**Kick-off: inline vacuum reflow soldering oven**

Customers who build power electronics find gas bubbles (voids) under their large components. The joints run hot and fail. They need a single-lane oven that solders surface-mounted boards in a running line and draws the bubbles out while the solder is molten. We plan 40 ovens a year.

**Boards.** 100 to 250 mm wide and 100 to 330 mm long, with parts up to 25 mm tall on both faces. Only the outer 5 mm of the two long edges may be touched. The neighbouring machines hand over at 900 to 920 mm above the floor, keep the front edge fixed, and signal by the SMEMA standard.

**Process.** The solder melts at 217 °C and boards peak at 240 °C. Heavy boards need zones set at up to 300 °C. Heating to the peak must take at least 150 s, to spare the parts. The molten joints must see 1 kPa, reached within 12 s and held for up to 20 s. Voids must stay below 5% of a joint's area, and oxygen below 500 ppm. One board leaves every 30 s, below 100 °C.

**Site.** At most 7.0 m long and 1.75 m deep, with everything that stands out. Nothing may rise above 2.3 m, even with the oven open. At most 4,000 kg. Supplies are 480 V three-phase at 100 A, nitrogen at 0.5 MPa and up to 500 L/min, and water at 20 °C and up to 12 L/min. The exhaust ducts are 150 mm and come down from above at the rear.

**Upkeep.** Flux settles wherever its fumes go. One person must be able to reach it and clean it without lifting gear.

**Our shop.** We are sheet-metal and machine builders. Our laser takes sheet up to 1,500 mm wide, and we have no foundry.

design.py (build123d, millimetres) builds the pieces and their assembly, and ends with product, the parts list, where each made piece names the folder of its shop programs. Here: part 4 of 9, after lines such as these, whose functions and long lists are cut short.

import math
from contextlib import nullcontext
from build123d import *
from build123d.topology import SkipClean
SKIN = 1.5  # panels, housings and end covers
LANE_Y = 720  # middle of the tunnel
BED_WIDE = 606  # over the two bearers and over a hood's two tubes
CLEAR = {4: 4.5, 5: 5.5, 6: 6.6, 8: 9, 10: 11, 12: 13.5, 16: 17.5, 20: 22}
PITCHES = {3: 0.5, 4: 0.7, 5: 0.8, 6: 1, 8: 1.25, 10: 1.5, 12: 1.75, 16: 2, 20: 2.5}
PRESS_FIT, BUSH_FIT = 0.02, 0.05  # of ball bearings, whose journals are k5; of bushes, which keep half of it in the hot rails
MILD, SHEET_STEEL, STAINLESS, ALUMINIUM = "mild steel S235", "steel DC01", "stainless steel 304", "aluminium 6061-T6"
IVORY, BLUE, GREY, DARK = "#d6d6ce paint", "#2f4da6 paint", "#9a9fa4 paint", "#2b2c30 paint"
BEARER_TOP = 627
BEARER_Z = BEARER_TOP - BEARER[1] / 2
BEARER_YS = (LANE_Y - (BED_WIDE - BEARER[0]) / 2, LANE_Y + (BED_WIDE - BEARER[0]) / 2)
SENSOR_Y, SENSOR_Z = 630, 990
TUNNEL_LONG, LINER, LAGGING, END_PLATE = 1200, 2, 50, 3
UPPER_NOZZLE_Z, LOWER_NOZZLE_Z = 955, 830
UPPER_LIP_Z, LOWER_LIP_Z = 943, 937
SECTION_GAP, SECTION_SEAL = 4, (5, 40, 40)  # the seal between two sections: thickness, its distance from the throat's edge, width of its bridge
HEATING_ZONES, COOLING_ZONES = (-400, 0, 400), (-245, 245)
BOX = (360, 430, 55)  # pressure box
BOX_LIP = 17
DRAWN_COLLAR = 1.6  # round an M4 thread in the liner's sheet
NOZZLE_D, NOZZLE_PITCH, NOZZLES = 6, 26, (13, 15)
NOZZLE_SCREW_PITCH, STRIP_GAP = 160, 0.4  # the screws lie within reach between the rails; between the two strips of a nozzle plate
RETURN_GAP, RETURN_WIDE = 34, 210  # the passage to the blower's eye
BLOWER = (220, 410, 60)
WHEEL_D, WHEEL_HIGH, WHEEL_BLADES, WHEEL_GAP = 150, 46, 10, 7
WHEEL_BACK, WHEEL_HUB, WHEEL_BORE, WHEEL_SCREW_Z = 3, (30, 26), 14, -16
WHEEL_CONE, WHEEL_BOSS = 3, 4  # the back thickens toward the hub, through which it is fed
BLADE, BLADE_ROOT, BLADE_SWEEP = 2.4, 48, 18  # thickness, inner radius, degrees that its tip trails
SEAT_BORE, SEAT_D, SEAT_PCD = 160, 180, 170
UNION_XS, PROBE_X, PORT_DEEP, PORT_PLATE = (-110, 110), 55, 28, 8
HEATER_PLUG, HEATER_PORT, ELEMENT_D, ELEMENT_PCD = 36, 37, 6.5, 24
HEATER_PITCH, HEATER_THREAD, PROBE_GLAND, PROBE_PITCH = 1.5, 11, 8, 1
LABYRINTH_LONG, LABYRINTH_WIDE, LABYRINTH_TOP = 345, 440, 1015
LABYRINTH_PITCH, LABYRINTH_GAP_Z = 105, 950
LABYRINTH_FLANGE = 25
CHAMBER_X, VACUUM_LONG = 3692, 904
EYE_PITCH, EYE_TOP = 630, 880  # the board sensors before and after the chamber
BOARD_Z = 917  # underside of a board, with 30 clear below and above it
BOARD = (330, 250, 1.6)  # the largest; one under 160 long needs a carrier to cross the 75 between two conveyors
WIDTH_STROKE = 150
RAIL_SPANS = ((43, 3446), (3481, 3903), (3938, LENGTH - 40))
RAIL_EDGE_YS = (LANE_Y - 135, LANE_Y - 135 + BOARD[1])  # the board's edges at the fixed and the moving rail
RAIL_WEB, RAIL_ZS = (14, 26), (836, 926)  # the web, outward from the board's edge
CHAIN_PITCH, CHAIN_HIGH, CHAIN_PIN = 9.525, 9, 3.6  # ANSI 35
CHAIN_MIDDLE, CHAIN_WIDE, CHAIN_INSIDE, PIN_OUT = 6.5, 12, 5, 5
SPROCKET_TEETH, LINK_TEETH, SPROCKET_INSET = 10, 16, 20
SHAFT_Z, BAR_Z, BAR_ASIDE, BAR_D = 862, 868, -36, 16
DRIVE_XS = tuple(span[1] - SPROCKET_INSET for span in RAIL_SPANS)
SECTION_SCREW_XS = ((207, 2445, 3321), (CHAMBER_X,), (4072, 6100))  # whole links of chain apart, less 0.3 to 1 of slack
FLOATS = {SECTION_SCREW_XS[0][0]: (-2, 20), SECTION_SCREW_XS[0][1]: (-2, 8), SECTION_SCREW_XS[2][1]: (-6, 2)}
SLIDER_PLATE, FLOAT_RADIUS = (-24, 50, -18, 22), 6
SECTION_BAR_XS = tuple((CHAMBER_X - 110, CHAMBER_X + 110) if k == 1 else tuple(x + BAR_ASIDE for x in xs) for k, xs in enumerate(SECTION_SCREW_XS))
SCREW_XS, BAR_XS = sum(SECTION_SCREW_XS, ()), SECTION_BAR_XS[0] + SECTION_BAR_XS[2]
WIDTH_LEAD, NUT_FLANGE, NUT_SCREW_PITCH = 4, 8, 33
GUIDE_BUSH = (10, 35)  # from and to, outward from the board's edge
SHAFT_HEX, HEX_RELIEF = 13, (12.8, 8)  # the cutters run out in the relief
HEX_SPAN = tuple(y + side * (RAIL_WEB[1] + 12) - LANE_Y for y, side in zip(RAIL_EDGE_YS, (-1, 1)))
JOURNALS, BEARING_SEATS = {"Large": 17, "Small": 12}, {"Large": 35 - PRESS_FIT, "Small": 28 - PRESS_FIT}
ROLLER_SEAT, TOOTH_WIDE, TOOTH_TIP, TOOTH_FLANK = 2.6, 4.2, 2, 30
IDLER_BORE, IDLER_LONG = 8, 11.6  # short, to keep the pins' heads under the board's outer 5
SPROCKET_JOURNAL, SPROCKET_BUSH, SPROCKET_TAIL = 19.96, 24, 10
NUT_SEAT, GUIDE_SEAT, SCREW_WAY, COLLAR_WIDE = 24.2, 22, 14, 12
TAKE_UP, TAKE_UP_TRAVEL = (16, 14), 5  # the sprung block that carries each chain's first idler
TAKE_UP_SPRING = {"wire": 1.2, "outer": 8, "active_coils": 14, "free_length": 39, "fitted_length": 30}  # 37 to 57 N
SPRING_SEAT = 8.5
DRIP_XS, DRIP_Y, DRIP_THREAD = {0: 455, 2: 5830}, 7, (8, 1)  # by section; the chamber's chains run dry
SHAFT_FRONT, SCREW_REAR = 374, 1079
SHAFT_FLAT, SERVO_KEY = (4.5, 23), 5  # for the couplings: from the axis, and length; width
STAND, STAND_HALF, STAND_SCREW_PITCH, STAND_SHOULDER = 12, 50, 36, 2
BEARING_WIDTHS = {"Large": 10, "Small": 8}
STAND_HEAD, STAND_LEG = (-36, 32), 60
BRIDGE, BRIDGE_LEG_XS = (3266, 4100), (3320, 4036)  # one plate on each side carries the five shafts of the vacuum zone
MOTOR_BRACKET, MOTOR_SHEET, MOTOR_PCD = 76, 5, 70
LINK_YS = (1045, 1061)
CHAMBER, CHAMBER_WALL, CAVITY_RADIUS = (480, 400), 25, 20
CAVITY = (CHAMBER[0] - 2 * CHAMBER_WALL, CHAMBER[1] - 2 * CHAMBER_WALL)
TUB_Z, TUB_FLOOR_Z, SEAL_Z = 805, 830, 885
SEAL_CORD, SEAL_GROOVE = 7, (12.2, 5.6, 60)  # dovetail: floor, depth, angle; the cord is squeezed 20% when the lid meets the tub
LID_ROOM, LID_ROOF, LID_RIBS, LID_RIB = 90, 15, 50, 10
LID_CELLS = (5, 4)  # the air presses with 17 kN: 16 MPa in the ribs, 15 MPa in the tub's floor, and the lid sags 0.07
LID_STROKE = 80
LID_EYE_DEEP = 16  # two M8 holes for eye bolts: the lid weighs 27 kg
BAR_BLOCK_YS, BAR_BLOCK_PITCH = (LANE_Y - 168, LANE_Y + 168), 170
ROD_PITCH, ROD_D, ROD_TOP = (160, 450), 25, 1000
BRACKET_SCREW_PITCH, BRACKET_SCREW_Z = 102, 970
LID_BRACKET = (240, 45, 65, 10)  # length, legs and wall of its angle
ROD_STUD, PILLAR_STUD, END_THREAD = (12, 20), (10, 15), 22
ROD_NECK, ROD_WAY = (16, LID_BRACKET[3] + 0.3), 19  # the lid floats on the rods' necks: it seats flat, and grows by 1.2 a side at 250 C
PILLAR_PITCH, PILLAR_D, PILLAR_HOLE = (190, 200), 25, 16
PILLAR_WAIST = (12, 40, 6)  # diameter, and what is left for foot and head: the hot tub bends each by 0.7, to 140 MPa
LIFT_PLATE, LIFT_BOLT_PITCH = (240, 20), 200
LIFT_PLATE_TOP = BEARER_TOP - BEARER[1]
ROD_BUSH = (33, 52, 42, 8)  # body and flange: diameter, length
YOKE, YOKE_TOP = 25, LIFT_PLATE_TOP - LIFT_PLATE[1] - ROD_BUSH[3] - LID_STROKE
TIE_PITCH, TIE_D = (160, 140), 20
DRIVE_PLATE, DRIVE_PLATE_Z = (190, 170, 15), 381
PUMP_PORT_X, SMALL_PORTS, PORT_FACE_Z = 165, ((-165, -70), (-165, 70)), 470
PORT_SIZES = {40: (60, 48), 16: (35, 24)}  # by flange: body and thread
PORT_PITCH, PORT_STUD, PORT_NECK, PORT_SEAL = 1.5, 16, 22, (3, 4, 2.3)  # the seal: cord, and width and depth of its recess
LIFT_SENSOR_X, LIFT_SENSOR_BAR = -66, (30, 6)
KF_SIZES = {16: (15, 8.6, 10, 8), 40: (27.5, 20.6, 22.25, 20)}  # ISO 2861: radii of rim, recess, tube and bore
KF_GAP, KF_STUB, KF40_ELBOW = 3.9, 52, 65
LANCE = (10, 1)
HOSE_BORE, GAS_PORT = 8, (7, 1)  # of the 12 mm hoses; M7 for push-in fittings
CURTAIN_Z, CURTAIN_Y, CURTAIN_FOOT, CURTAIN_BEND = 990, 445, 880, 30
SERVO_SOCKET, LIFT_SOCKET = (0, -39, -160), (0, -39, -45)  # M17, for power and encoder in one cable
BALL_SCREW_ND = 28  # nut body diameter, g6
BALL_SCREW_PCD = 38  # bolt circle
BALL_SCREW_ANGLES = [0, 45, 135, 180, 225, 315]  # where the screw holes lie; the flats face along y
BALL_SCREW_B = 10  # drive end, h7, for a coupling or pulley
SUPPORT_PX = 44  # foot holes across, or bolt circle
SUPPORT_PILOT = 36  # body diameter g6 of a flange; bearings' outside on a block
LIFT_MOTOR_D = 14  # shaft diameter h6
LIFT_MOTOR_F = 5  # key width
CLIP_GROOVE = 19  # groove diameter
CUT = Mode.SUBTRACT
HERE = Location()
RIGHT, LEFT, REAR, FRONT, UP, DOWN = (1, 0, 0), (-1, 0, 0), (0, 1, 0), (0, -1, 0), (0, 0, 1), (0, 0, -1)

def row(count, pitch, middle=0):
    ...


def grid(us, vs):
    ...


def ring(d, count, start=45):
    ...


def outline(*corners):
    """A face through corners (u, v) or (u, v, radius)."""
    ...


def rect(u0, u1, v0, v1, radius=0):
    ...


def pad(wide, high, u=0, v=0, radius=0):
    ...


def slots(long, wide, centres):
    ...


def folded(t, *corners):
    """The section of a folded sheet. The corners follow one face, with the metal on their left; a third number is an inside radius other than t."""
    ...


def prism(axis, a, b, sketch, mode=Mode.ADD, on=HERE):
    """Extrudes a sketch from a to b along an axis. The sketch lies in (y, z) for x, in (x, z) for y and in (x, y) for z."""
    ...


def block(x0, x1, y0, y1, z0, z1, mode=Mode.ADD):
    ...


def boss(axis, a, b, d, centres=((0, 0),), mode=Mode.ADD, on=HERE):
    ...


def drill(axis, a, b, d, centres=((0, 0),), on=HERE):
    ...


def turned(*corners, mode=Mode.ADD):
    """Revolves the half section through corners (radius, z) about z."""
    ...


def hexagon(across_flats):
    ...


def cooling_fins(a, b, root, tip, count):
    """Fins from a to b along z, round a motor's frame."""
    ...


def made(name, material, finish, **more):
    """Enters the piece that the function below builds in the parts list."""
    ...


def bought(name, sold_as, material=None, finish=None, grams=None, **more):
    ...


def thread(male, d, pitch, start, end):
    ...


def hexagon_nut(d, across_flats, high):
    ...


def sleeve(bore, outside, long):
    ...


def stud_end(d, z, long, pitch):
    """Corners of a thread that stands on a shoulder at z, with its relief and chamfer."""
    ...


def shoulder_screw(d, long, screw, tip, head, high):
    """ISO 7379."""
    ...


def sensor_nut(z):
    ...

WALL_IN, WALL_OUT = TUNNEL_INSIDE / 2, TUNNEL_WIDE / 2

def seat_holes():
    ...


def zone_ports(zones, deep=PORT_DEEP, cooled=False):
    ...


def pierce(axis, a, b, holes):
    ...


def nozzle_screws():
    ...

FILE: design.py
@made("Pressure box", STAINLESS, "stainless")
def make_pressure_box():
    x, y, deep, t = BOX[0] / 2, BOX[1] / 2, BOX[2], LINER
    inlet, flap = BLOWER[0] / 2 - t, RETURN_WIDE / 2 + t
    with BuildPart() as pan:
        prism("y", 2 * t - y, y - 2 * t, folded(t, (x + BOX_LIP, 2 * t), (x, 2 * t), (x, deep), (-x, deep), (-x, 2 * t), (-x - BOX_LIP, 2 * t)))
        prism("x", 2 * t - x, x - 2 * t, folded(t, (y, t), (y, deep), (-y, deep), (-y, t)))
        for turn in (HERE, Rot(Z=180)):  # each inlet's flap is folded up as a wall of the return passage
            prism("z", deep - t, deep, rect(-inlet, inlet, flap - 2.5 * t, BLOWER[1] / 2 - t), CUT, turn)
            prism("x", 1.5 * t - inlet, inlet - 1.5 * t, folded(t, (flap - 3 * t, deep - t), (flap, deep - t), (flap, deep + RETURN_GAP + t)), on=turn)
        pierce("y", -y, 0, set(zone_ports([0]) + zone_ports([0], cooled=True)))
        drill("y", 0, y, ELEMENT_PCD + ELEMENT_D + 0.5, [(0, PORT_DEEP)])  # carries the heater's tips
        boss("z", 2 * t, 2 * t + DRAWN_COLLAR, 4 + t, nozzle_screws())
        drill("z", t, 2 * t + DRAWN_COLLAR, 4, nozzle_screws())
    return pan.part


def nozzle_strip(y0, y1):
    """A nozzle plate is split beside its middle row, so that the lower ones lift out between the rails."""
    half = BOX[0] / 2 + BOX_LIP - 0.5
    with BuildPart() as strip:
        prism("z", 0, LINER, rect(-half, half, y0, y1, 3))
        drill("z", 0, LINER, NOZZLE_D, grid(row(NOZZLES[0], NOZZLE_PITCH), [y for y in row(NOZZLES[1], NOZZLE_PITCH) if y0 < y < y1]))
        drill("z", 0, LINER, CLEAR[4], [(x, y) for x, y in nozzle_screws() if y0 < y < y1])
    return strip.part


@made("Wide nozzle strip", STAINLESS, "stainless")
def make_wide_nozzle_strip():
    return nozzle_strip(-BOX[1] / 2, (NOZZLE_PITCH - STRIP_GAP) / 2)


@made("Narrow nozzle strip", STAINLESS, "stainless")
def make_narrow_nozzle_strip():
    return nozzle_strip((NOZZLE_PITCH + STRIP_GAP) / 2, BOX[1] / 2)


def heater_plate(zones):
    with BuildPart() as plate:
        prism("y", -PORT_PLATE, 0, rect(zones[0] - 30, zones[-1] + PROBE_X + 15, -28, 28, 5))
        drill("y", -PORT_PLATE, 0, HEATER_PLUG, grid(zones, [0]))  # M36 x 1.5
        drill("y", -PORT_PLATE, 0, PROBE_GLAND, [(zone + PROBE_X, 0) for zone in zones])  # M8 x 1
    return plate.part


@made("Heater plate", STAINLESS, "stainless")
def make_heater_plate():
    return heater_plate([0])


@made("Heater bar", STAINLESS, "stainless")
def make_heater_bar():
    return heater_plate(HEATING_ZONES)


@made("Short heater bar", STAINLESS, "stainless")
def make_short_heater_bar():
    return heater_plate(HEATING_ZONES[:2])


@made("Cooler plate", STAINLESS, "stainless")
def make_cooler_plate():
    with BuildPart() as plate:
        prism("y", -PORT_PLATE, 0, rect(UNION_XS[0] - 30, UNION_XS[1] + 30, -18, 18, 5))
        drill("y", -PORT_PLATE, 0, 16.5, grid(UNION_XS, [0]))
        drill("y", -PORT_PLATE, 0, PROBE_GLAND, [(PROBE_X, 0)])  # M8 x 1
    return plate.part


@made("Eye boss", STAINLESS, "stainless")
def make_eye_boss():
    return sleeve(PROBE_GLAND, 30, PORT_PLATE)  # M8 x 1


@bought("Board eye", "reflective sensor with a glass light rod for 350 C, M8 x 1 gland, 24 V 1 W", "stainless steel 304", "steel", 110, threads=[thread(True, PROBE_GLAND, PROBE_PITCH, (0, 0, 0), (0, 0, 9))])
def make_board_eye():
    with BuildPart() as sensor:
        boss("z", 9, EYE_TOP - BEARER_TOP + PORT_PLATE, 6)
        boss("z", 0, 9, PROBE_GLAND)
        prism("z", -10, 0, hexagon(13))
        turned((0, -10), (4, -10), (4, -30), (9, -30), (9, -70), (6, -70), (6, -80), (0, -80))  # amplifier and M12 socket
    return sensor.part


def blower_wheel_casting():
    """Investment cast with backward-curved blades; the rim of its back lies on z = 0."""
    hub, rim = WHEEL_HUB[0] / 2, WHEEL_D / 2
    root, crown, tip = (ring(2 * r, 1, -turn)[0] for r, turn in ((BLADE_ROOT, 0), ((BLADE_ROOT + rim) / 2, 0.75 * BLADE_SWEEP), (rim - 3, BLADE_SWEEP)))
    blade = folded(BLADE, root, (*crown, 25), tip)
    with BuildPart() as wheel:
        turned((0, WHEEL_BOSS), (hub, WHEEL_BOSS), (hub, WHEEL_CONE, 0.8), (rim, 0), (rim, -WHEEL_BACK), (hub, -WHEEL_BACK, 3), (hub, -WHEEL_HUB[1]), (0, -WHEEL_HUB[1]))
        prism("z", -WHEEL_HIGH, -WHEEL_BACK, [Rot(Z=360 * (k + 0.75) / WHEEL_BLADES) * blade for k in range(WHEEL_BLADES)])
        back = wheel.faces().filter_by(Plane.XY).sort_by(SortBy.AREA)[-1]
        fillet([edge for foot in back.inner_wires() if foot.center().length > BLADE_ROOT for edge in foot.edges()], 0.8)
    return wheel.part


@made("Blower wheel", STAINLESS, "stainless")
def make_blower_wheel():
    with BuildPart() as wheel:
        add(blower_wheel_casting())
        drill("z", -WHEEL_HUB[1], WHEEL_BOSS, WHEEL_BORE)
        drill("x", 0, WHEEL_HUB[0] / 2, 6, [(0, WHEEL_SCREW_Z)])
    return wheel.part


BLOWER_MOTOR = "long-shaft oven blower motor 0.2 kW, 2800 rpm, 230/400 V, with insulating plug and shaft seal"


@bought("Blower motor", BLOWER_MOTOR, "aluminium and steel", "#7c8690 paint", 7400)
def make_blower_motor():
    with BuildPart() as motor:
        turned((0, -LAGGING), (SEAT_BORE / 2 - 1, -LAGGING), (SEAT_BORE / 2 - 1, 0), (95, 0), (95, 6), (45, 6), (45, 42), (0, 42))  # lagged plug, flange, shaft seal
        turned((0, 42), (45, 42), (60, 46), (60, 56), (52, 56), (52, 164), (60, 164), (60, 197, 10), (0, 197))  # end shield, frame, fan cowl
        cooling_fins(56, 164, 51, 59.5, 16)
        block(-35, 35, -92, -36, 90, 160)  # terminal box
        drill("z", -LAGGING, 180, 14.2)
        drill("z", 0, 6, CLEAR[5], seat_holes())
    return motor.part


@bought("Blower shaft", BLOWER_MOTOR, "stainless steel 304", "steel", 320)
def make_blower_shaft():
    hub = -LAGGING - 2 * LINER - WHEEL_GAP
    with BuildPart() as shaft:
        boss("z", hub - 26, 179.8, 13.98)
        block(6, 8, -8, 8, hub - 26, hub - 6, CUT)  # flat for the set screw
    return shaft.part


PORT_FACE = WALL_OUT + PORT_PLATE


HEATER_THREADS = [thread(True, HEATER_PLUG, HEATER_PITCH, (0, 0, 0), (0, 0, -HEATER_THREAD))]


def plug_heater():
    tip, legs = -PORT_FACE - BOX[1] / 2 - 4, ring(ELEMENT_PCD, 6, 30)
    with BuildPart() as heater:
        boss("z", tip, 0, ELEMENT_D, legs)
        for a, b in zip(legs[::2], legs[1::2]):
            middle = (Vector(*a) + Vector(*b)) / 2
            with BuildSketch(Plane.XY.offset(tip)):
                with Locations(a):
                    Circle(ELEMENT_D / 2)
            revolve(axis=Axis((0, 0, tip), middle), revolution_arc=180)
        boss("z", -HEATER_THREAD, 0, HEATER_PLUG)
        prism("z", 0, 10, hexagon(46))
        turned((0, 10), (21, 10), (21, 42, 4), (0, 42))  # terminal cap
    return heater.part


@bought("Heater", "screw-plug air heater M36 x 1.5, three sheathed hairpins of 1500 W in star, 480 V 4500 W", "stainless steel 304", "steel", 1000, threads=HEATER_THREADS)
def make_heater():
    return plug_heater()


@bought("Tub heater", "screw-plug radiant heater M36 x 1.5, three sheathed hairpins of 400 W in star, 480 V 1200 W", "stainless steel 304", "steel", 1000, threads=HEATER_THREADS)
def make_tub_heater():
    return plug_heater()


@bought("Thermocouple", "duplex type K sheathed thermocouple 3 x 300, M8 x 1 gland", "stainless steel 304", "steel", 45, threads=[thread(True, 8, 1, (0, 0, 0), (0, 0, -9))])
def make_thermocouple():
    with BuildPart() as probe:
        boss("z", -290, -9, 3)
        boss("z", -9, 0, 8)
        prism("z", 0, 12, hexagon(12))
        boss("z", 12, 30, 6)
    return probe.part


COOLER = (BOX[0] - 10, BOX[1] - 2 * LINER - 6)


@bought("Cooler core", "finned water coil 350 x 420 x 40, 3 kW", "copper and aluminium", "aluminium", 3600, threads=[thread(False, 16, 1.5, (x, 0, 0), (x, 14, 0)) for x in UNION_XS])
def make_cooler_core():
    wide, long = COOLER
    with BuildPart() as core:
        prism("z", -20, 20, [rect(-wide / 2, wide / 2, y, y + 25) for y in (0, long - 25)])  # headers
        boss("y", 25, long - 25, 10, grid(row(6, 62), [0]))
        prism("z", -18, 18, [pad(wide, 1, 0, y) for y in row(36, 10, long / 2)])
        drill("y", 0, 18, 16, grid(UNION_XS, [0]))
        drill("y", 0, long / 2, 6, [(PROBE_X, 0)])
    return core.part


UNION_REACH, UNION_OUT = PORT_FACE - BOX[1] / 2 + LINER + 1, 28


@bought("Water union", "bulkhead water union M16 x 1.5, 108 long, for 12 mm hose", "stainless steel 304", "steel", 130, threads=[thread(True, 16, 1.5, (0, 0, -UNION_REACH), (0, 0, -UNION_REACH - 12))])
def make_water_union():
    with BuildPart() as union:
        boss("z", -UNION_REACH - 12, -UNION_REACH, 16)
        boss("z", -UNION_REACH, 0, 14)
        prism("z", 0, 8, hexagon(22))
        boss("z", 8, UNION_OUT, 13)
        drill("z", -UNION_REACH - 12, UNION_OUT, HOSE_BORE)
    return union.part


@made("Labyrinth trough", STAINLESS, "stainless")
def make_labyrinth_trough():
    y, low, middle = LABYRINTH_WIDE / 2, LOWER_NOZZLE_Z - LOWER_LIP_Z, Pos(SECTION_GAP + LABYRINTH_LONG / 2, 0)
    with BuildPart() as trough:
        prism("x", 0, LABYRINTH_LONG + SECTION_GAP, folded(LINER, (y + LABYRINTH_FLANGE, 0), (y, 0), (y, low), (-y, low), (-y, 0), (-y - LABYRINTH_FLANGE, 0)))
        boss("z", -LINER - DRAWN_COLLAR, -LINER, 4 + LINER, labyrinth_screws(), on=middle)
        drill("z", -LINER - DRAWN_COLLAR, 0, 4, labyrinth_screws(), middle)
    return trough.part


def labyrinth_screws():
    return grid(row(2, LABYRINTH_LONG - 80), row(2, LABYRINTH_WIDE + 30))


@made("Labyrinth lid", STAINLESS, "stainless")
def make_labyrinth_lid():
    y, high = LABYRINTH_WIDE / 2, LABYRINTH_TOP - LOWER_LIP_Z
    with BuildPart() as lid:
        prism("x", *row(2, LABYRINTH_LONG), folded(LINER, (-y - LABYRINTH_FLANGE, 0), (-y, 0), (-y, high), (y, high), (y, 0), (y + LABYRINTH_FLANGE, 0)))
        drill("z", 0, LINER, CLEAR[4], labyrinth_screws())
        drill("y", -y - LINER, -y, LANCE[0] + 0.2, [(0, CURTAIN_Z - LOWER_LIP_Z)])
    return lid.part


@made("Labyrinth baffle", STAINLESS, "stainless")
def make_labyrinth_baffle():
    """A channel whose two legs hang across the tunnel."""
    x, low = LABYRINTH_PITCH / 2, LABYRINTH_GAP_Z - LABYRINTH_TOP
    with BuildPart() as baffle:
        prism("y", *row(2, LABYRINTH_WIDE - 2 * LINER), folded(SKIN, (x, low), (x, 0), (-x, 0), (-x, low)))
    return baffle.part


# ---------------------------------------------------------------- Conveyors
# Rails and chains are drawn with y outward from the board's edge and z from the shafts.


def pitch_radius(teeth):
    return CHAIN_PITCH / 2 / math.sin(math.pi / teeth)


SPROCKET_R = pitch_radius(SPROCKET_TEETH)
IDLER_UP = BOARD_Z - CHAIN_PIN / 2 - SPROCKET_R - SHAFT_Z


def idler_spots(k):
    x0, x1 = RAIL_SPANS[k][0] + SPROCKET_INSET, DRIVE_XS[k]
    return (x0, 0), (x0, IDLER_UP), (x1, IDLER_UP)


CHAIN_TRACK = IDLER_UP + SPROCKET_R - CHAIN_HIGH / 2 - 0.1
TRACK_LEDGE, TRACK_SHORT = 5, 2 * SPROCKET_INSET + 3  # the ledge under the chain ends short of the sprockets


def rail_section():
    """Corners of the rails' extrusion."""
    (y0, y1), (z0, z1) = RAIL_WEB, (z - SHAFT_Z for z in RAIL_ZS)
    lip, bed = CHAIN_MIDDLE - CHAIN_WIDE / 2, -SPROCKET_R - CHAIN_HIGH / 2 - 0.2
    cap, ledge = CHAIN_TRACK + CHAIN_HIGH + 1, CHAIN_TRACK - TRACK_LEDGE
    return (lip, z0), (y1, z0, 2), (y1, z1, 2), (lip, z1), (lip, cap), (y0, cap), (y0, CHAIN_TRACK), (lip, CHAIN_TRACK), (lip, ledge), (y0, ledge, 2), (y0, bed), (lip, bed)


def take_up_slot():
    """Corners of the slot in a rail's entry end, in (x, z)."""
    end, half = SPROCKET_INSET + TAKE_UP[0] / 2 + TAKE_UP_TRAVEL, TAKE_UP[1] / 2
    return (-10, -half, 2.6), (end, -half, 2.6), (end, half, 2.6), (-10, half, 2.6)


def anchored(xs, aside=0):
    return [x for x in xs if x - aside not in FLOATS]


def float_slots(k, moving):
    """The slots in a rail for the bar or slider, and for the screw or nut, in (x, z)."""
    guide, way = (round(SPROCKET_JOURNAL), NUT_SEAT) if moving else (BAR_D, SCREW_WAY)
    kinds = (BAR_ASIDE, BAR_Z - SHAFT_Z, guide, guide + 0.1), (0, 0, NUT_SEAT, way)
    spans = [(x + FLOATS[x][0], x + FLOATS[x][1]) for x in SECTION_SCREW_XS[k] if x in FLOATS]
    return [pad(b - a + long, high, (a + b) / 2 + aside, z, FLOAT_RADIUS) for a, b in spans for aside, z, long, high in kinds]

def conveyor_rail(k, moving):
    (x0, x1), (y0, y1), top = RAIL_SPANS[k], RAIL_WEB, RAIL_ZS[1] - SHAFT_Z
    own, middle, bar = Pos(-x0, 0, 0), (y0 + y1) / 2, BAR_Z - SHAFT_Z
    screw_xs, bar_xs = anchored(SECTION_SCREW_XS[k]), anchored(SECTION_BAR_XS[k], BAR_ASIDE)
    screw_spots, bar_spots = grid(screw_xs, [0]), grid(bar_xs, [bar])
    with BuildPart() as rail:
        prism("x", x0, x1, outline(*rail_section()), on=own)
        prism("y", 0, y0, [pad(2 * TRACK_SHORT, 16, x, CHAIN_TRACK - TRACK_LEDGE) for x in (x0, x1)], CUT, own)
        prism("y", y0, y1, outline(*take_up_slot()), CUT)
        drill("x", 0, SPROCKET_INSET + TAKE_UP[0] / 2 + TAKE_UP_SPRING["fitted_length"], SPRING_SEAT, [(middle, 0)])
        drill("y", y0, y1, 6, idler_spots(k)[1:], own)
        drill("y", y0, y1, SPROCKET_BUSH, [(DRIVE_XS[k], 0)], own)
        for slot in float_slots(k, moving):
            prism("y", y0, y1, slot, CUT, own)
        if k in DRIP_XS:
            drill("z", CHAIN_TRACK + CHAIN_HIGH, top, DRIP_THREAD[0], [(DRIP_XS[k], DRIP_Y)], own)
        if moving:
            drill("y", y0, y1, NUT_SEAT, screw_spots, own)
            drill("y", y0, y1, 4, [(u, 0) for x in screw_xs for u in row(2, NUT_SCREW_PITCH, x)], own)
            drill("y", y0, y1, GUIDE_SEAT, bar_spots, own)
        else:
            drill("y", y0, y1, SCREW_WAY, screw_spots, own)
            drill("y", y0, y1, BAR_D, bar_spots, own)
            drill("z", bar, top, 6, grid(bar_xs, [middle]), own)
            drill("z", bar + 22, top, 7, grid(bar_xs, [middle]), own)
            mirror(about=Plane.XZ, mode=Mode.REPLACE)
    return rail.part


@made("Entry fixed rail", ALUMINIUM, "#5b5a55 anodised aluminium")
def make_entry_fixed_rail():
    return conveyor_rail(0, moving=False)


@made("Entry moving rail", ALUMINIUM, "#5b5a55 anodised aluminium")
def make_entry_moving_rail():
    return conveyor_rail(0, moving=True)


@made("Chamber fixed rail", ALUMINIUM, "#5b5a55 anodised aluminium")
def make_chamber_fixed_rail():
    return conveyor_rail(1, moving=False)


@made("Chamber moving rail", ALUMINIUM, "#5b5a55 anodised aluminium")
def make_chamber_moving_rail():
    return conveyor_rail(1, moving=True)


@made("Exit fixed rail", ALUMINIUM, "#5b5a55 anodised aluminium")
def make_exit_fixed_rail():
    return conveyor_rail(2, moving=False)


@made("Exit moving rail", ALUMINIUM, "#5b5a55 anodised aluminium")
def make_exit_moving_rail():
    return conveyor_rail(2, moving=True)


def chain_plates(long, high, radius, middle):
    for y in row(2, (CHAIN_WIDE + CHAIN_INSIDE) / 2, middle):
        half = (CHAIN_WIDE - CHAIN_INSIDE) / 4
        for r, mode in ((radius + CHAIN_HIGH / 2, Mode.ADD), (radius - CHAIN_HIGH / 2, CUT)):
            prism("y", y - half, y + half, rect(-long / 2 - r, long / 2 + r, -r, high + r, r), mode)


def pin_chain(k):
    long = DRIVE_XS[k] - RAIL_SPANS[k][0] - SPROCKET_INSET
    pins = row(int((long - 50) / (3 * CHAIN_PITCH)) + 1, 3 * CHAIN_PITCH)
    with BuildPart() as chain:
        chain_plates(long, IDLER_UP, SPROCKET_R, CHAIN_MIDDLE)
        boss("y", -PIN_OUT, CHAIN_MIDDLE + CHAIN_INSIDE, CHAIN_PIN, grid(pins, (-SPROCKET_R, IDLER_UP + SPROCKET_R)))
    return chain.part


def link_chain(k):
    long, radius = SCREW_XS[k + 1] - SCREW_XS[k], pitch_radius(LINK_TEETH)
    with BuildPart() as chain:
        chain_plates(long, 0, radius, 0)
        boss("y", -CHAIN_INSIDE, CHAIN_INSIDE, 5, grid(row(int((long - 60) / (8 * CHAIN_PITCH)) + 1, 8 * CHAIN_PITCH), (-radius, radius)))
    return chain.part


@bought("Entry pin chain", "stainless roller chain ANSI 35 with 5 mm extended pins, 724 links", "stainless steel 304", "steel", 2460)
def make_entry_pin_chain():
    return pin_chain(0)


@bought("Chamber pin chain", "stainless roller chain ANSI 35 with 5 mm extended pins, 98 links", "stainless steel 304", "steel", 330)
def make_chamber_pin_chain():
    return pin_chain(1)


@bought("Exit pin chain", "stainless roller chain ANSI 35 with 5 mm extended pins, 494 links", "stainless steel 304", "steel", 1680)
def make_exit_pin_chain():
    return pin_chain(2)


@bought("Link chain 1", "roller chain ANSI 35, 486 links", "steel", "blackened steel", 1510)
def make_link_chain_1():
    return link_chain(0)


@bought("Link chain 2", "roller chain ANSI 35, 200 links", "steel", "blackened steel", 620)
def make_link_chain_2():
    return link_chain(1)


@bought("Link chain 3", "roller chain ANSI 35, 94 links", "steel", "blackened steel", 290)
def make_link_chain_3():
    return link_chain(2)


@bought("Link chain 4", "roller chain ANSI 35, 96 links", "steel", "blackened steel", 300)
def make_link_chain_4():
    return link_chain(3)


@bought("Link chain 5", "roller chain ANSI 35, 442 links", "steel", "blackened steel", 1370)
def make_link_chain_5():
    return link_chain(4)


def tip_d(teeth):
    return round(2 * (pitch_radius(teeth) + TOOTH_TIP), 1)


def tooth_gap(teeth):
    radius, flank = pitch_radius(teeth), math.radians(TOOTH_FLANK)
    apex, mouth = radius - ROLLER_SEAT / math.sin(flank), radius + 2 * TOOTH_TIP
    half = (mouth - apex) * math.tan(flank)
    return outline((mouth, -half), (apex, 0, ROLLER_SEAT), (mouth, half))


def sprocket_outline(teeth):
    with BuildSketch(mode=Mode.PRIVATE) as wheel:
        Circle(tip_d(teeth) / 2)
        with PolarLocations(0, teeth):
            add(tooth_gap(teeth), mode=CUT)
    return wheel.sketch


def sprocket_teeth(teeth, z):
    prism("z", *row(2, TOOTH_WIDE, z), sprocket_outline(teeth))


def hub_d(teeth):
    return round(2 * pitch_radius(teeth) - CHAIN_HIGH - 0.1, 1)


@made("Idler sprocket", "bronze CuAl10", "bronze")
def make_idler_sprocket():
    with BuildPart() as wheel:
        sprocket_teeth(SPROCKET_TEETH, CHAIN_MIDDLE)
        boss("z", RAIL_WEB[0] - 0.2 - IDLER_LONG, RAIL_WEB[0] - 0.2, hub_d(SPROCKET_TEETH))
        drill("z", -5, RAIL_WEB[0], IDLER_BORE)
    return wheel.part


def take_up_outlines():
    """The take-up block's tongue and its flange."""
    return pad(TAKE_UP[0], TAKE_UP[1] - 0.2, radius=3), pad(TAKE_UP[0], TAKE_UP[1] + 8, radius=3)


@made("Take up block", "bronze CuAl10", "bronze")
def make_take_up_block():
    """Slides in a rail's slot, kept there by its flange on one side and by the idler on the other."""
    (tongue, flange), back = take_up_outlines(), RAIL_WEB[1] - RAIL_WEB[0] + 0.1
    with BuildPart() as slider:
        prism("z", 0, back, tongue)
        prism("z", back, back + 3, flange)
        drill("z", 0, back + 3, 6)
    return slider.part


@made("Take up spring", STAINLESS, "stainless")
def make_take_up_spring():
    return sleeve(TAKE_UP_SPRING["outer"] - 2 * TAKE_UP_SPRING["wire"], TAKE_UP_SPRING["outer"], TAKE_UP_SPRING["fitted_length"])


@bought("Drip oiler", "drip oiler 80 ml with needle valve and sight glass, M8 x 1", "brass", "brass", 160, threads=[thread(True, *DRIP_THREAD, (0, 0, 0), (0, 0, -5))])
def make_drip_oiler():
    with BuildPart() as oiler:
        turned((0, -5), (4, -5), (4, 0), (5, 0), (5, 28), (10, 28), (10, 46), (20, 50), (20, 120, 3), (6, 120), (6, 134), (0, 134))
        prism("z", 0, 7, hexagon(12))
        drill("z", -5, 40, 3)
    return oiler.part


@bought("Idler pin", "shoulder screw ISO 7379 8 x 12, M6", "steel", "blackened steel", 12.6, threads=[thread(True, 6, 1, (0, 0, -12), (0, 0, -23))])
def make_idler_pin():
    return shoulder_screw(8, 12, 6, 11, 13, 5.5)


@made("Drive sprocket", "stainless steel 303", "steel")
def make_drive_sprocket():
    clip, end, journal, groove = RAIL_WEB[1] + 0.2, RAIL_WEB[1] + SPROCKET_TAIL, SPROCKET_JOURNAL / 2, CLIP_GROOVE / 2
    with BuildPart() as wheel:
        sprocket_teeth(SPROCKET_TEETH, CHAIN_MIDDLE)
        boss("z", CHAIN_MIDDLE - CHAIN_WIDE / 2, RAIL_WEB[0] - 0.2, hub_d(SPROCKET_TEETH))
        turned((0, 10), (journal, 10), (journal, clip), (groove, clip), (groove, clip + 1.3), (journal, clip + 1.3), (journal, end - 0.5), (journal - 0.5, end), (0, end))
        prism("z", 0, end, hexagon(SHAFT_HEX + 0.1), CUT)
        drill("y", 0, journal, 4, [(0, end - 4)])
    return wheel.part


@bought("Sprocket bush", "graphite bronze bush 20 x 24 x 12, knurled outside, to 400 C", "bronze CuSn12", "bronze", 14)
def make_sprocket_bush():
    return sleeve(20.02, SPROCKET_BUSH + BUSH_FIT, RAIL_WEB[1] - RAIL_WEB[0])


@bought("Guide bush", "graphite bronze bush 16 x 22 x 25, knurled outside, to 400 C", "bronze CuSn12", "bronze", 38)
def make_guide_bush():
    return sleeve(BAR_D + 0.05, GUIDE_SEAT + BUSH_FIT, GUIDE_BUSH[1] - GUIDE_BUSH[0])


@made("Rail slider", "bronze CuAl10", "bronze")
def make_rail_slider():
    """Runs on a guide bar and carries a width nut. The moving rail lies on its journal, between its plate and a circlip, and is free to grow."""
    (inner, outer), (nose, back), bar = RAIL_WEB, GUIDE_BUSH, [(-BAR_ASIDE, BAR_Z - SHAFT_Z)]
    with BuildPart() as slider:
        prism("z", outer, back, rect(*SLIDER_PLATE, 6))
        for a, b, d in ((inner - 0.2, outer, SPROCKET_JOURNAL), (inner - 1.5, inner - 0.2, CLIP_GROOVE), (nose, inner - 1.5, SPROCKET_JOURNAL)):
            boss("z", a, b, d, bar)
        drill("z", nose, back, BAR_D + 0.05, bar)
        drill("z", outer, back, NUT_SEAT)
        drill("z", outer, back, 4, grid(row(2, NUT_SCREW_PITCH), [0]))
    return slider.part


def guide_bar(long):
    with BuildPart() as bar:
        boss("z", -long / 2, long / 2, BAR_D)
        chamfer(bar.edges().filter_by(GeomType.CIRCLE), 1)
    return bar.part


@made("Guide bar", "hardened shaft steel", "steel")
def make_guide_bar():
    return guide_bar(BED_WIDE + 2 * STAND - 2)


@made("Chamber guide bar", "hardened shaft steel", "steel")
def make_chamber_guide_bar():
    return guide_bar(CAVITY[1] - 2)


@bought("Stop collar", "split clamp collar 16 x 28 x 12", "stainless steel 304", "steel", 35)
def make_stop_collar():
    with BuildPart() as collar:
        boss("z", 0, COLLAR_WIDE, 28)
        drill("z", 0, COLLAR_WIDE, BAR_D)
        block(-15, 0, -0.6, 0.6, 0, COLLAR_WIDE, CUT)
    return collar.part


@made("Bar block", STAINLESS, "stainless")
def make_bar_block():
    """Carries one end of both guide bars in the chamber."""
    low, x = TUB_FLOOR_Z - BAR_Z, SECTION_BAR_XS[1][1] - CHAMBER_X
    half = [(x + 15, low), (x + 15, 16, 3), (x - 15, 16, 3), (x - 15, low + 12, 2)]
    with BuildPart() as stand:
        prism("y", -5, 5, outline(*half, *[(-corner[0], *corner[1:]) for corner in half[::-1]]))
        drill("y", -5, 5, BAR_D, grid((-x, x), [0]))
        drill("z", 0, 16, 6, grid((-x, x), [0]))
        drill("z", low, low + 12, CLEAR[5], grid(row(2, BAR_BLOCK_PITCH), [0]))
    return stand.part


WIDTH_SCREW = "stainless lead screw Tr16 x 4 with bronze flange nut, ends machined"
THREAD_SPAN = (RAIL_EDGE_YS[1] - WIDTH_STROKE + 5 - LANE_Y, RAIL_EDGE_YS[1] + RAIL_WEB[1] + NUT_FLANGE + 10 - LANE_Y)


def coupling_flat():
    block(-9, 9, SHAFT_FLAT[0], 9, SHAFT_FRONT - LANE_Y, SHAFT_FRONT - LANE_Y + SHAFT_FLAT[1], CUT)


@bought("Width screw", WIDTH_SCREW, "stainless steel 304", "steel", 900)
def make_width_screw():
    with BuildPart() as screw:
        boss("z", SHAFT_FRONT - LANE_Y, THREAD_SPAN[0], 12)
        boss("z", *THREAD_SPAN, 16)
        boss("z", THREAD_SPAN[1], SCREW_REAR - LANE_Y, 17)
        block(-9, 9, 7.5, 9, SCREW_REAR - LANE_Y - 12, SCREW_REAR - LANE_Y, CUT)  # flat for the sprocket's set screw
        coupling_flat()
    return screw.part


@bought("Width nut", WIDTH_SCREW, "bronze CuSn12", "bronze", 75)
def make_width_nut():
    with BuildPart() as nut:
        boss("z", RAIL_WEB[0] - RAIL_WEB[1], 0, 24)
        prism("z", 0, NUT_FLANGE, pad(42, 26, radius=6))
        drill("z", -20, NUT_FLANGE, 16.1)
        drill("z", 0, NUT_FLANGE, CLEAR[4], grid(row(2, NUT_SCREW_PITCH), [0]))
    return nut.part


def drive_shaft_steps():
    """Diameter, from and to: the coupling's end, the large journal, the relief, and the small journal beyond the hexagon."""
    shoulder, neck, tail = -BED_WIDE / 2 - STAND - 7, HEX_SPAN[0] - HEX_RELIEF[1], BED_WIDE / 2 + STAND + 2
    return (JOURNALS["Small"], SHAFT_FRONT - LANE_Y, shoulder), (JOURNALS["Large"], shoulder, neck), (HEX_RELIEF[0], neck, HEX_SPAN[0]), (JOURNALS["Small"], HEX_SPAN[1], tail)


@made("Drive shaft", "stainless steel 303", "steel")
def make_drive_shaft():
    with BuildPart() as shaft:
        for d, a, b in drive_shaft_steps():
            boss("z", a, b, d)
        prism("z", *HEX_SPAN, hexagon(SHAFT_HEX))
        ends = shaft.edges().sort_by(Axis.Z)
        chamfer([ends[0], ends[-1]], 1)
        coupling_flat()
    return shaft.part


def bearing_size(x, side):
    """Width screws have their large journal at the rear, drive shafts at the front."""
    return "Large" if (x in SCREW_XS) == (side == REAR) else "Small"


def bearing_plate(span, legs, seats, bars, clamped):
    """A plate on legs. The shoulders of its bearing seats, (x, size), lie on its outer face, toward +y. Guide bars are clamped at one end only, and grow when hot."""
    (x0, x1), (under, top), low, half = sorted(span), STAND_HEAD, BEARER_Z - SHAFT_Z, STAND_LEG / 2
    feet = [corner for x in sorted(legs) for corner in ((x - half, under, 12), (x - half, low - 25, 4), (x + half, low - 25, 4), (x + half, under, 12))]
    with BuildPart() as plate:
        prism("y", -STAND / 2, STAND / 2, outline((x1, under, 4), (x1, top, 4), (x0, top, 4), (x0, under, 4), *feet))
        pierce("y", -STAND, STAND / 2 - STAND_SHOULDER, [(x, 0, BEARING_SEATS[size]) for x, size in seats])
        pierce("y", -STAND, STAND, [(x, 0, round(BEARING_SEATS[size]) - 2 * STAND_SHOULDER) for x, size in seats])
        drill("y", -STAND, STAND, BAR_D, grid(bars, [BAR_Z - SHAFT_Z]))
        drill("y", -STAND, STAND, CLEAR[6], [(u, low) for x in legs for u in row(2, STAND_SCREW_PITCH, x)])
        if clamped:
            drill("z", BAR_Z - SHAFT_Z, top, 6, grid(bars, [0]))
    return plate.part


@made("Large stand", MILD, DARK)
def make_large_stand():
    return bearing_plate(row(2, 2 * STAND_HALF), [0], [(0, "Large")], [BAR_ASIDE], clamped=True)


@made("Small stand", MILD, DARK)
def make_small_stand():
    return bearing_plate(row(2, 2 * STAND_HALF), [0], [(0, "Small")], [-BAR_ASIDE], clamped=False)


def bridged(xs):
    return [x for x in xs if BRIDGE[0] < x < BRIDGE[1]]


def bearing_bridge(side):
    def own(xs):
        return [side[1] * (x - CHAMBER_X) for x in xs]

    shafts = bridged(SCREW_XS + DRIVE_XS)
    return bearing_plate(own(BRIDGE), own(BRIDGE_LEG_XS), [(u, bearing_size(x, side)) for u, x in zip(own(shafts), shafts)], own(bridged(BAR_XS)), clamped=side == REAR)


@made("Front bridge", MILD, DARK)
def make_front_bridge():
    return bearing_bridge(FRONT)


@made("Rear bridge", MILD, DARK)
def make_rear_bridge():
    return bearing_bridge(REAR)


@bought("Large bearing inner", "BEARING 6003")
def make_large_bearing_inner():
    return sleeve(17, 22.8, BEARING_WIDTHS["Large"])


@bought("Large bearing outer", "BEARING 6003")
def make_large_bearing_outer():
    return sleeve(22.9, 35, BEARING_WIDTHS["Large"])


@bought("Small bearing inner", "BEARING 6001")
def make_small_bearing_inner():
    return sleeve(12, 17.1, BEARING_WIDTHS["Small"])


@bought("Small bearing outer", "BEARING 6001")
def make_small_bearing_outer():
    return sleeve(17.2, 28, BEARING_WIDTHS["Small"])


@made("Motor bracket", MILD, DARK)
def make_motor_bracket():
    """The motor's flange seats on z = 0; the legs stand on the bearing's plate."""
    half = STAND_HALF - 3
    with BuildPart() as bracket:
        prism("y", -31, 31, folded(MOTOR_SHEET, (-half, MOTOR_BRACKET), (-half, 0), (half, 0), (half, MOTOR_BRACKET)))
        drill("z", 0, MOTOR_SHEET, 50.1)
        drill("z", 0, MOTOR_SHEET, 5, ring(MOTOR_PCD, 4))
    return bracket.part


GEAR_SERVO = "AC servo motor 60 flange, 0.4 kW, 3000 rpm, with planetary gearbox, ratio 20"


@bought("Gear servo", GEAR_SERVO, "aluminium and steel", "black paint", 2600)
def make_gear_servo():
    with BuildPart() as case:
        prism("z", -6, 0, pad(60, 60, radius=3))
        boss("z", 0, 7, 50)
        boss("z", -70, -6, 58)
        prism("z", -181, -70, pad(60, 60, radius=8))
        prism("z", -198, -181, pad(56, 56, radius=6))  # encoder cover
        boss("y", SERVO_SOCKET[1], -25, 21, [SERVO_SOCKET[::2]])
        drill("z", -60, 7, 16.2)
        drill("z", -6, 0, CLEAR[5], ring(MOTOR_PCD, 4))
    return case.part


@bought("Gear servo shaft", GEAR_SERVO, "steel C45", "steel", 150)
def make_gear_servo_shaft():
    with BuildPart() as shaft:
        boss("z", -59.8, 37, 16)
        prism("y", 5, 10, [Pos(0, 23) * Rot(Z=90) * key for key in slots(25, SERVO_KEY, [(0, 0)])])  # DIN 6885
    return shaft.part


def bellows_coupling(d, long, bores):
    with BuildPart() as coupling:
        boss("z", 0, long, d - 8)
        boss("z", 0, long / 3, d)
        boss("z", 2 * long / 3, long, d)
        drill("z", 0, long / 2, bores[0])
        drill("z", long / 2, long, bores[1])
    return coupling.part


@bought("Drive coupling", "bellows coupling 40 x 52, clamp hubs 16 with keyway and 12 with D-bore, 30 N m", "aluminium and steel", "aluminium", 130)
def make_drive_coupling():
    with BuildPart() as coupling:
        add(bellows_coupling(40, 52, (16, 12)))
        block(*row(2, SERVO_KEY), 0, 10.3, 0, 26, CUT)
        block(-6, 6, SHAFT_FLAT[0], 8, 26, 52)
    return coupling.part


@made("Link sprocket", "steel C45", "blackened steel")
def make_link_sprocket():
    start = LINK_YS[0] - 8
    with BuildPart() as wheel:
        for y in LINK_YS:
            sprocket_teeth(LINK_TEETH, y - start)
        boss("z", 0, SCREW_REAR - start, hub_d(LINK_TEETH))
        drill("z", 0, SCREW_REAR - start, 17)
        drill("y", 0, 25, 6, [(0, SCREW_REAR - start - 6)])
    return wheel.part


@bought("Circuit board", "circuit board 330 x 250, the work", "FR4", "#1f6b3a plastic", 400, prop=True)
def make_circuit_board():
    with BuildPart() as board:
        prism("z", 0, BOARD[2], pad(*BOARD[:2], radius=3))
        prism("z", BOARD[2], BOARD[2] + 4, [pad(34, 34, *chip) for chip in grid(row(4, 72), row(3, 70))])
    return board.part


# ---------------------------------------------------------------- Vacuum chamber


def corners(pitch):
    return grid(row(2, pitch[0]), row(2, pitch[1]))


def chamber_ports():
    """x and y from the chamber's middle, and the flange's size."""
    return [(PUMP_PORT_X, 0, 40)] + [(*c, 16) for c in SMALL_PORTS]


def chamber_stems(pillar=PILLAR_D):
    """Rods, pillars and ports, which reach down through the floor of the zone round the chamber: x, y, diameter."""
    return [(*c, ROD_D) for c in corners(ROD_PITCH)] + [(*c, pillar) for c in corners(PILLAR_PITCH)] + [(x, y, PORT_SIZES[size][0]) for x, y, size in chamber_ports()]


def eye_spots():
    return grid(row(2, EYE_PITCH), [SENSOR_Y - LANE_Y])


def chamber_floor_holes():
    return [(x, y, d + 2) for x, y, d in chamber_stems()] + [(*spot, CLEAR[PROBE_GLAND]) for spot in eye_spots()]


def tub_threads():
    ports = [thread(False, PORT_SIZES[size][1], PORT_PITCH, (x, y, PORT_SEAL[2]), (x, y, TUB_FLOOR_Z - TUB_Z)) for x, y, size in chamber_ports()]
    return ports + [thread(False, PILLAR_STUD[0], PITCHES[PILLAR_STUD[0]], (*c, 0), (*c, PILLAR_HOLE)) for c in corners(PILLAR_PITCH)]


def round_cavity(grow):
    return pad(CAVITY[0] + 2 * grow, CAVITY[1] + 2 * grow, radius=CAVITY_RADIUS + grow)


def shaft_seal_seats():
    """x from the chamber's middle, side, shaft and seal diameters."""
    return [(x - CHAMBER_X, side, *((17, 28) if side == large else (12, 22))) for x, large in ((DRIVE_XS[1], -1), (CHAMBER_X, 1)) for side in (-1, 1)]


@made("Chamber tub", ALUMINIUM, "nickel", threads=tub_threads())
def make_chamber_tub():
    floor, top, middle = TUB_FLOOR_Z - TUB_Z, SEAL_Z - TUB_Z, CHAMBER_WALL / 2
    half, deep = SEAL_GROOVE[0] / 2, SEAL_GROOVE[1]
    lip = half - deep / math.tan(math.radians(SEAL_GROOVE[2]))
    dovetail = outline((-half, -deep), (half, -deep), (lip, 0), (-lip, 0))
    with BuildPart() as tub:
        prism("z", 0, top, pad(*CHAMBER, radius=20))
        prism("z", floor, top, round_cavity(0), CUT)
        sweep(Plane.YZ.location * Pos(CAVITY[1] / 2 + middle, top) * dovetail, Pos(0, 0, top) * round_cavity(middle).outer_wire(), mode=CUT)
        drill("z", top - deep, top, 13, [(0, -CAVITY[1] / 2 - middle)])  # lets the cutter in and vents the groove
        for x, side, shaft, seal in shaft_seal_seats():
            drill("y", *sorted((0, side * CHAMBER[1])), shaft + 1, [(x, SHAFT_Z - TUB_Z)])
            drill("y", *sorted((side * (CHAMBER[1] / 2 - 7), side * CHAMBER[1])), seal, [(x, SHAFT_Z - TUB_Z)])
        drill("z", 0, PILLAR_HOLE, PILLAR_STUD[0], corners(PILLAR_PITCH))
        pierce("z", 0, floor, [(x, y, PORT_SIZES[size][1]) for x, y, size in chamber_ports()])
        pierce("z", 0, PORT_SEAL[2], [(x, y, PORT_SIZES[size][1] + 2 * PORT_SEAL[1]) for x, y, size in chamber_ports()])
        drill("z", floor - 12, floor, 5, grid(row(2, BAR_BLOCK_PITCH), [y - LANE_Y for y in BAR_BLOCK_YS]))
    return tub.part


@bought("Chamber seal", "endless O-ring, cord 7, 1604 round, to 320 C", "rubber FFKM", "black rubber", 120)
def make_chamber_seal():
    path = round_cavity(CHAMBER_WALL / 2).outer_wire()
    with BuildPart() as seal:
        with BuildSketch(Plane(path @ 0, z_dir=path % 0)):
            Circle(SEAL_CORD / 2)
        sweep(path=path)
    return seal.part


@made("Chamber lid", ALUMINIUM, "nickel")
def make_chamber_lid():
    top = LID_ROOM + LID_ROOF + LID_RIBS
    cell = [(CAVITY[k] + LID_RIB) / LID_CELLS[k] for k in (0, 1)]
    with BuildPart() as lid:
        prism("z", 0, top, pad(*CHAMBER, radius=20))
        prism("z", 0, LID_ROOM, round_cavity(0), CUT)
        prism("z", top - LID_RIBS, top, [pad(cell[0] - LID_RIB, cell[1] - LID_RIB, *c, 11) for c in grid(row(LID_CELLS[0], cell[0]), row(LID_CELLS[1], cell[1]))], CUT)
        for y in row(2, CHAMBER[1]):
            drill("y", y - 18, y + 18, 8, grid(row(3, BRACKET_SCREW_PITCH), [BRACKET_SCREW_Z - SEAL_Z]))
        drill("z", top - LID_EYE_DEEP, top, 8, grid(row(2, CHAMBER[0] - CHAMBER_WALL), [0]))
    return lid.part


@made("Lid bracket", STAINLESS, "stainless")
def make_lid_bracket():
    (long, wide, high, wall), back = LID_BRACKET, (CHAMBER[1] - ROD_PITCH[1]) / 2
    with BuildPart() as bracket:
        prism("x", -long / 2, long / 2, Pos(back, wall) * outline((0, 0), (0, -high), (wall, -high), (wall, -wall), (wide, -wall), (wide, 0)))
        drill("z", 0, wall, ROD_WAY, grid(row(2, ROD_PITCH[0]), [0]))
        drill("y", back, back + wall, CLEAR[8], grid(row(3, BRACKET_SCREW_PITCH), [BRACKET_SCREW_Z - ROD_TOP]))
    return bracket.part


ROD_LONG, PILLAR_LONG = ROD_TOP - YOKE_TOP, TUB_Z - LIFT_PLATE_TOP


def stud_thread(long, stud):
    return [thread(True, stud[0], PITCHES[stud[0]], (0, 0, long + 2 * PITCHES[stud[0]]), (0, 0, long + stud[1]))]


def rod_profile():
    (d, long), r, neck, top = ROD_STUD, ROD_D / 2, ROD_NECK[0] / 2, ROD_LONG + ROD_NECK[1]
    return (r - 1, 0), (r, 1), (r, ROD_LONG), (neck, ROD_LONG), (neck, top), *stud_end(d, top, long, PITCHES[d])


def pillar_profile():
    (d, long), r, (waist, foot, head) = PILLAR_STUD, PILLAR_D / 2, PILLAR_WAIST
    thin, top = waist / 2, PILLAR_LONG - head
    neck = (r, foot), (thin + 2, foot), (thin, foot + 4), (thin, top - 4), (thin + 2, top), (r, top)
    return (r - 1, 0), (r, 1), *neck, (r, PILLAR_LONG), *stud_end(d, PILLAR_LONG, long, PITCHES[d])


def studded_bar(profile):
    """A bar with a stud on its top and an M10 hole in its foot."""
    turned((0, 0), *profile, (0, profile[-1][1]))
    drill("z", 0, END_THREAD, 10)


@made("Lift rod", "hardened shaft steel", "chrome", threads=stud_thread(ROD_LONG + ROD_NECK[1], ROD_STUD))
def make_lift_rod():
    with BuildPart() as rod:
        studded_bar(rod_profile())
    return rod.part


@bought("Rod nut", "all-metal flange lock nut ISO 7044 M12", "stainless steel 304", "stainless", 24, threads=[thread(False, 12, PITCHES[12], (0, 0, 0), (0, 0, 16))])
def make_rod_nut():
    with BuildPart() as nut:
        add(hexagon_nut(12, 18, 16))
        turned((6, 0), (13, 0), (13, 1.8), (8, 3.6), (6, 3.6))
    return nut.part


@made("Chamber pillar", "stainless steel 303", "steel", threads=stud_thread(PILLAR_LONG, PILLAR_STUD))
def make_chamber_pillar():
    with BuildPart() as pillar:
        studded_bar(pillar_profile())
        drill("x", -PILLAR_D, PILLAR_D, 6, [(0, PILLAR_WAIST[1] - 8)])  # for a tommy bar
    return pillar.part


@made("Lift plate", MILD, DARK)
def make_lift_plate():
    low = -LIFT_PLATE[1]
    with BuildPart() as plate:
        prism("z", low, 0, pad(LIFT_PLATE[0], BED_WIDE, radius=8))
        drill("z", low, 0, ROD_BUSH[0], corners(ROD_PITCH) + [(0, 0)])
        drill("z", low, 0, CLEAR[10], corners(PILLAR_PITCH))
        drill("z", low, 0, CLEAR[8], corners(TIE_PITCH) + corners((LIFT_BOLT_PITCH, BEARER_YS[1] - BEARER_YS[0])))
    return plate.part


@bought("Rod bush", "flanged graphite bronze bush 25 x 33 x 60, to 400 C", "bronze CuSn12", "bronze", 220)
def make_rod_bush():
    with BuildPart() as bush:
        boss("z", 0, ROD_BUSH[1], ROD_BUSH[0] + BUSH_FIT)
        boss("z", -ROD_BUSH[3], 0, ROD_BUSH[2])
        drill("z", -ROD_BUSH[3], ROD_BUSH[1], ROD_D + 0.06)
    return bush.part


def ball_nut_holes():
    return [ring(BALL_SCREW_PCD, 1, angle)[0] for angle in BALL_SCREW_ANGLES]


@made("Lift yoke", MILD, DARK)
def make_lift_yoke():
    x, y = ROD_PITCH[0] / 2 + 25, ROD_PITCH[1] / 2
    end = [(45, y - 30, 20), (x, y - 30, 8), (x, y + 25, 8), (-x, y + 25, 8), (-x, y - 30, 8), (-45, y - 30, 20)]
    with BuildPart() as yoke:
        prism("z", -YOKE, 0, outline(*end, *[(-u, -v, r) for u, v, r in end]))
        drill("z", -YOKE, 0, CLEAR[10], corners(ROD_PITCH))
        drill("z", -YOKE, 0, BALL_SCREW_ND + 0.1)
        drill("z", -YOKE, 0, 5, ball_nut_holes())
    return yoke.part


@made("Lift tie", "free-cutting steel 11SMnPb30", "zinc steel")
def make_lift_tie():
    long = LIFT_PLATE_TOP - LIFT_PLATE[1] - DRIVE_PLATE_Z - DRIVE_PLATE[2]
    with BuildPart() as tie:
        boss("z", 0, long, TIE_D)
        drill("z", 0, 20, 8)
        drill("z", long - 20, long, 8)
    return tie.part


@made("Lift drive plate", MILD, DARK)
def make_lift_drive_plate():
    with BuildPart() as plate:
        prism("z", 0, DRIVE_PLATE[2], pad(*DRIVE_PLATE[:2], radius=8))
        drill("z", 0, DRIVE_PLATE[2], SUPPORT_PILOT)
        drill("z", 0, DRIVE_PLATE[2], 4, ring(SUPPORT_PX, 4))
        drill("z", 0, DRIVE_PLATE[2], CLEAR[8], corners(TIE_PITCH))
    return plate.part


LIFT_SENSOR_ZS = (YOKE_TOP - YOKE / 2, YOKE_TOP - YOKE / 2 + LID_STROKE)


@made("Lift sensor bar", MILD, DARK)
def make_lift_sensor_bar():
    (wide, thick), own = LIFT_SENSOR_BAR, Pos(0, 0, -DRIVE_PLATE_Z - DRIVE_PLATE[2])
    with BuildPart() as bar:
        prism("x", 0, thick, rect(-wide / 2, wide / 2, DRIVE_PLATE_Z + DRIVE_PLATE[2], LIFT_SENSOR_ZS[1] + wide / 2, 2), on=own)
        drill("x", 0, thick, 12, grid([0], LIFT_SENSOR_ZS), own)  # M12 x 1
    return bar.part


@bought("Lift sensor", "inductive sensor M12 x 1 with lock nut, range 2, 24 V 0.3 W", "brass", "nickel", 30, threads=[thread(True, 12, 1, (0, 0, 0), (0, 0, -19.5))])
def make_lift_sensor():
    with BuildPart() as sensor:
        turned((0, -19.5), (6, -19.5), (6, 18), (5, 18), (5, 28), (0, 28))
        sensor_nut(0)
    return sensor.part


@bought("Lift coupling", "bellows coupling 32 x 46, clamp hubs 14 with keyway and 10, 10 N m", "aluminium and steel", "aluminium", 70)
def make_lift_coupling():
    with BuildPart() as coupling:
        add(bellows_coupling(32, 46, (LIFT_MOTOR_D, BALL_SCREW_B)))
        block(-LIFT_MOTOR_F / 2, LIFT_MOTOR_F / 2, 0, LIFT_MOTOR_D / 2 + 2.3, 0, 23, CUT)
    return coupling.part


@bought("Large shaft seal", "PTFE lip shaft seal 17 x 28 x 7, stainless case", "PTFE", "steel", 10)
def make_large_shaft_seal():
    return sleeve(17.04, 28.08, 7)


@bought("Small shaft seal", "PTFE lip shaft seal 12 x 22 x 7, stainless case", "PTFE", "steel", 7)
def make_small_shaft_seal():
    return sleeve(12.04, 22.08, 7)


def kf_flange(size):
    """Corners of an ISO 2861 (KF) flange whose face lies on z = 0, from its recess round to its tube."""
    rim, recess, tube, _ = KF_SIZES[size]
    return (recess, 2.5), (recess, 0), (rim, 0), (rim, 3), (tube, 3 + (rim - tube) * math.tan(math.radians(15)))


def kf_neck(size, long):
    tube, bore = KF_SIZES[size][2:]
    with BuildPart() as neck:
        turned((bore, 2.5), *kf_flange(size), (tube, long), (bore, long))
    return neck.part


def centring_ring(size):
    lip, half = KF_SIZES[size][1] - 0.1, KF_GAP / 2
    with BuildPart() as seal:
        turned((lip - 0.5, -4), (lip, -4), (lip, -half), (lip + 6.1, -half, 1.5), (lip + 6.1, half, 1.5), (lip, half), (lip, 4), (lip - 0.5, 4))
    return seal.part
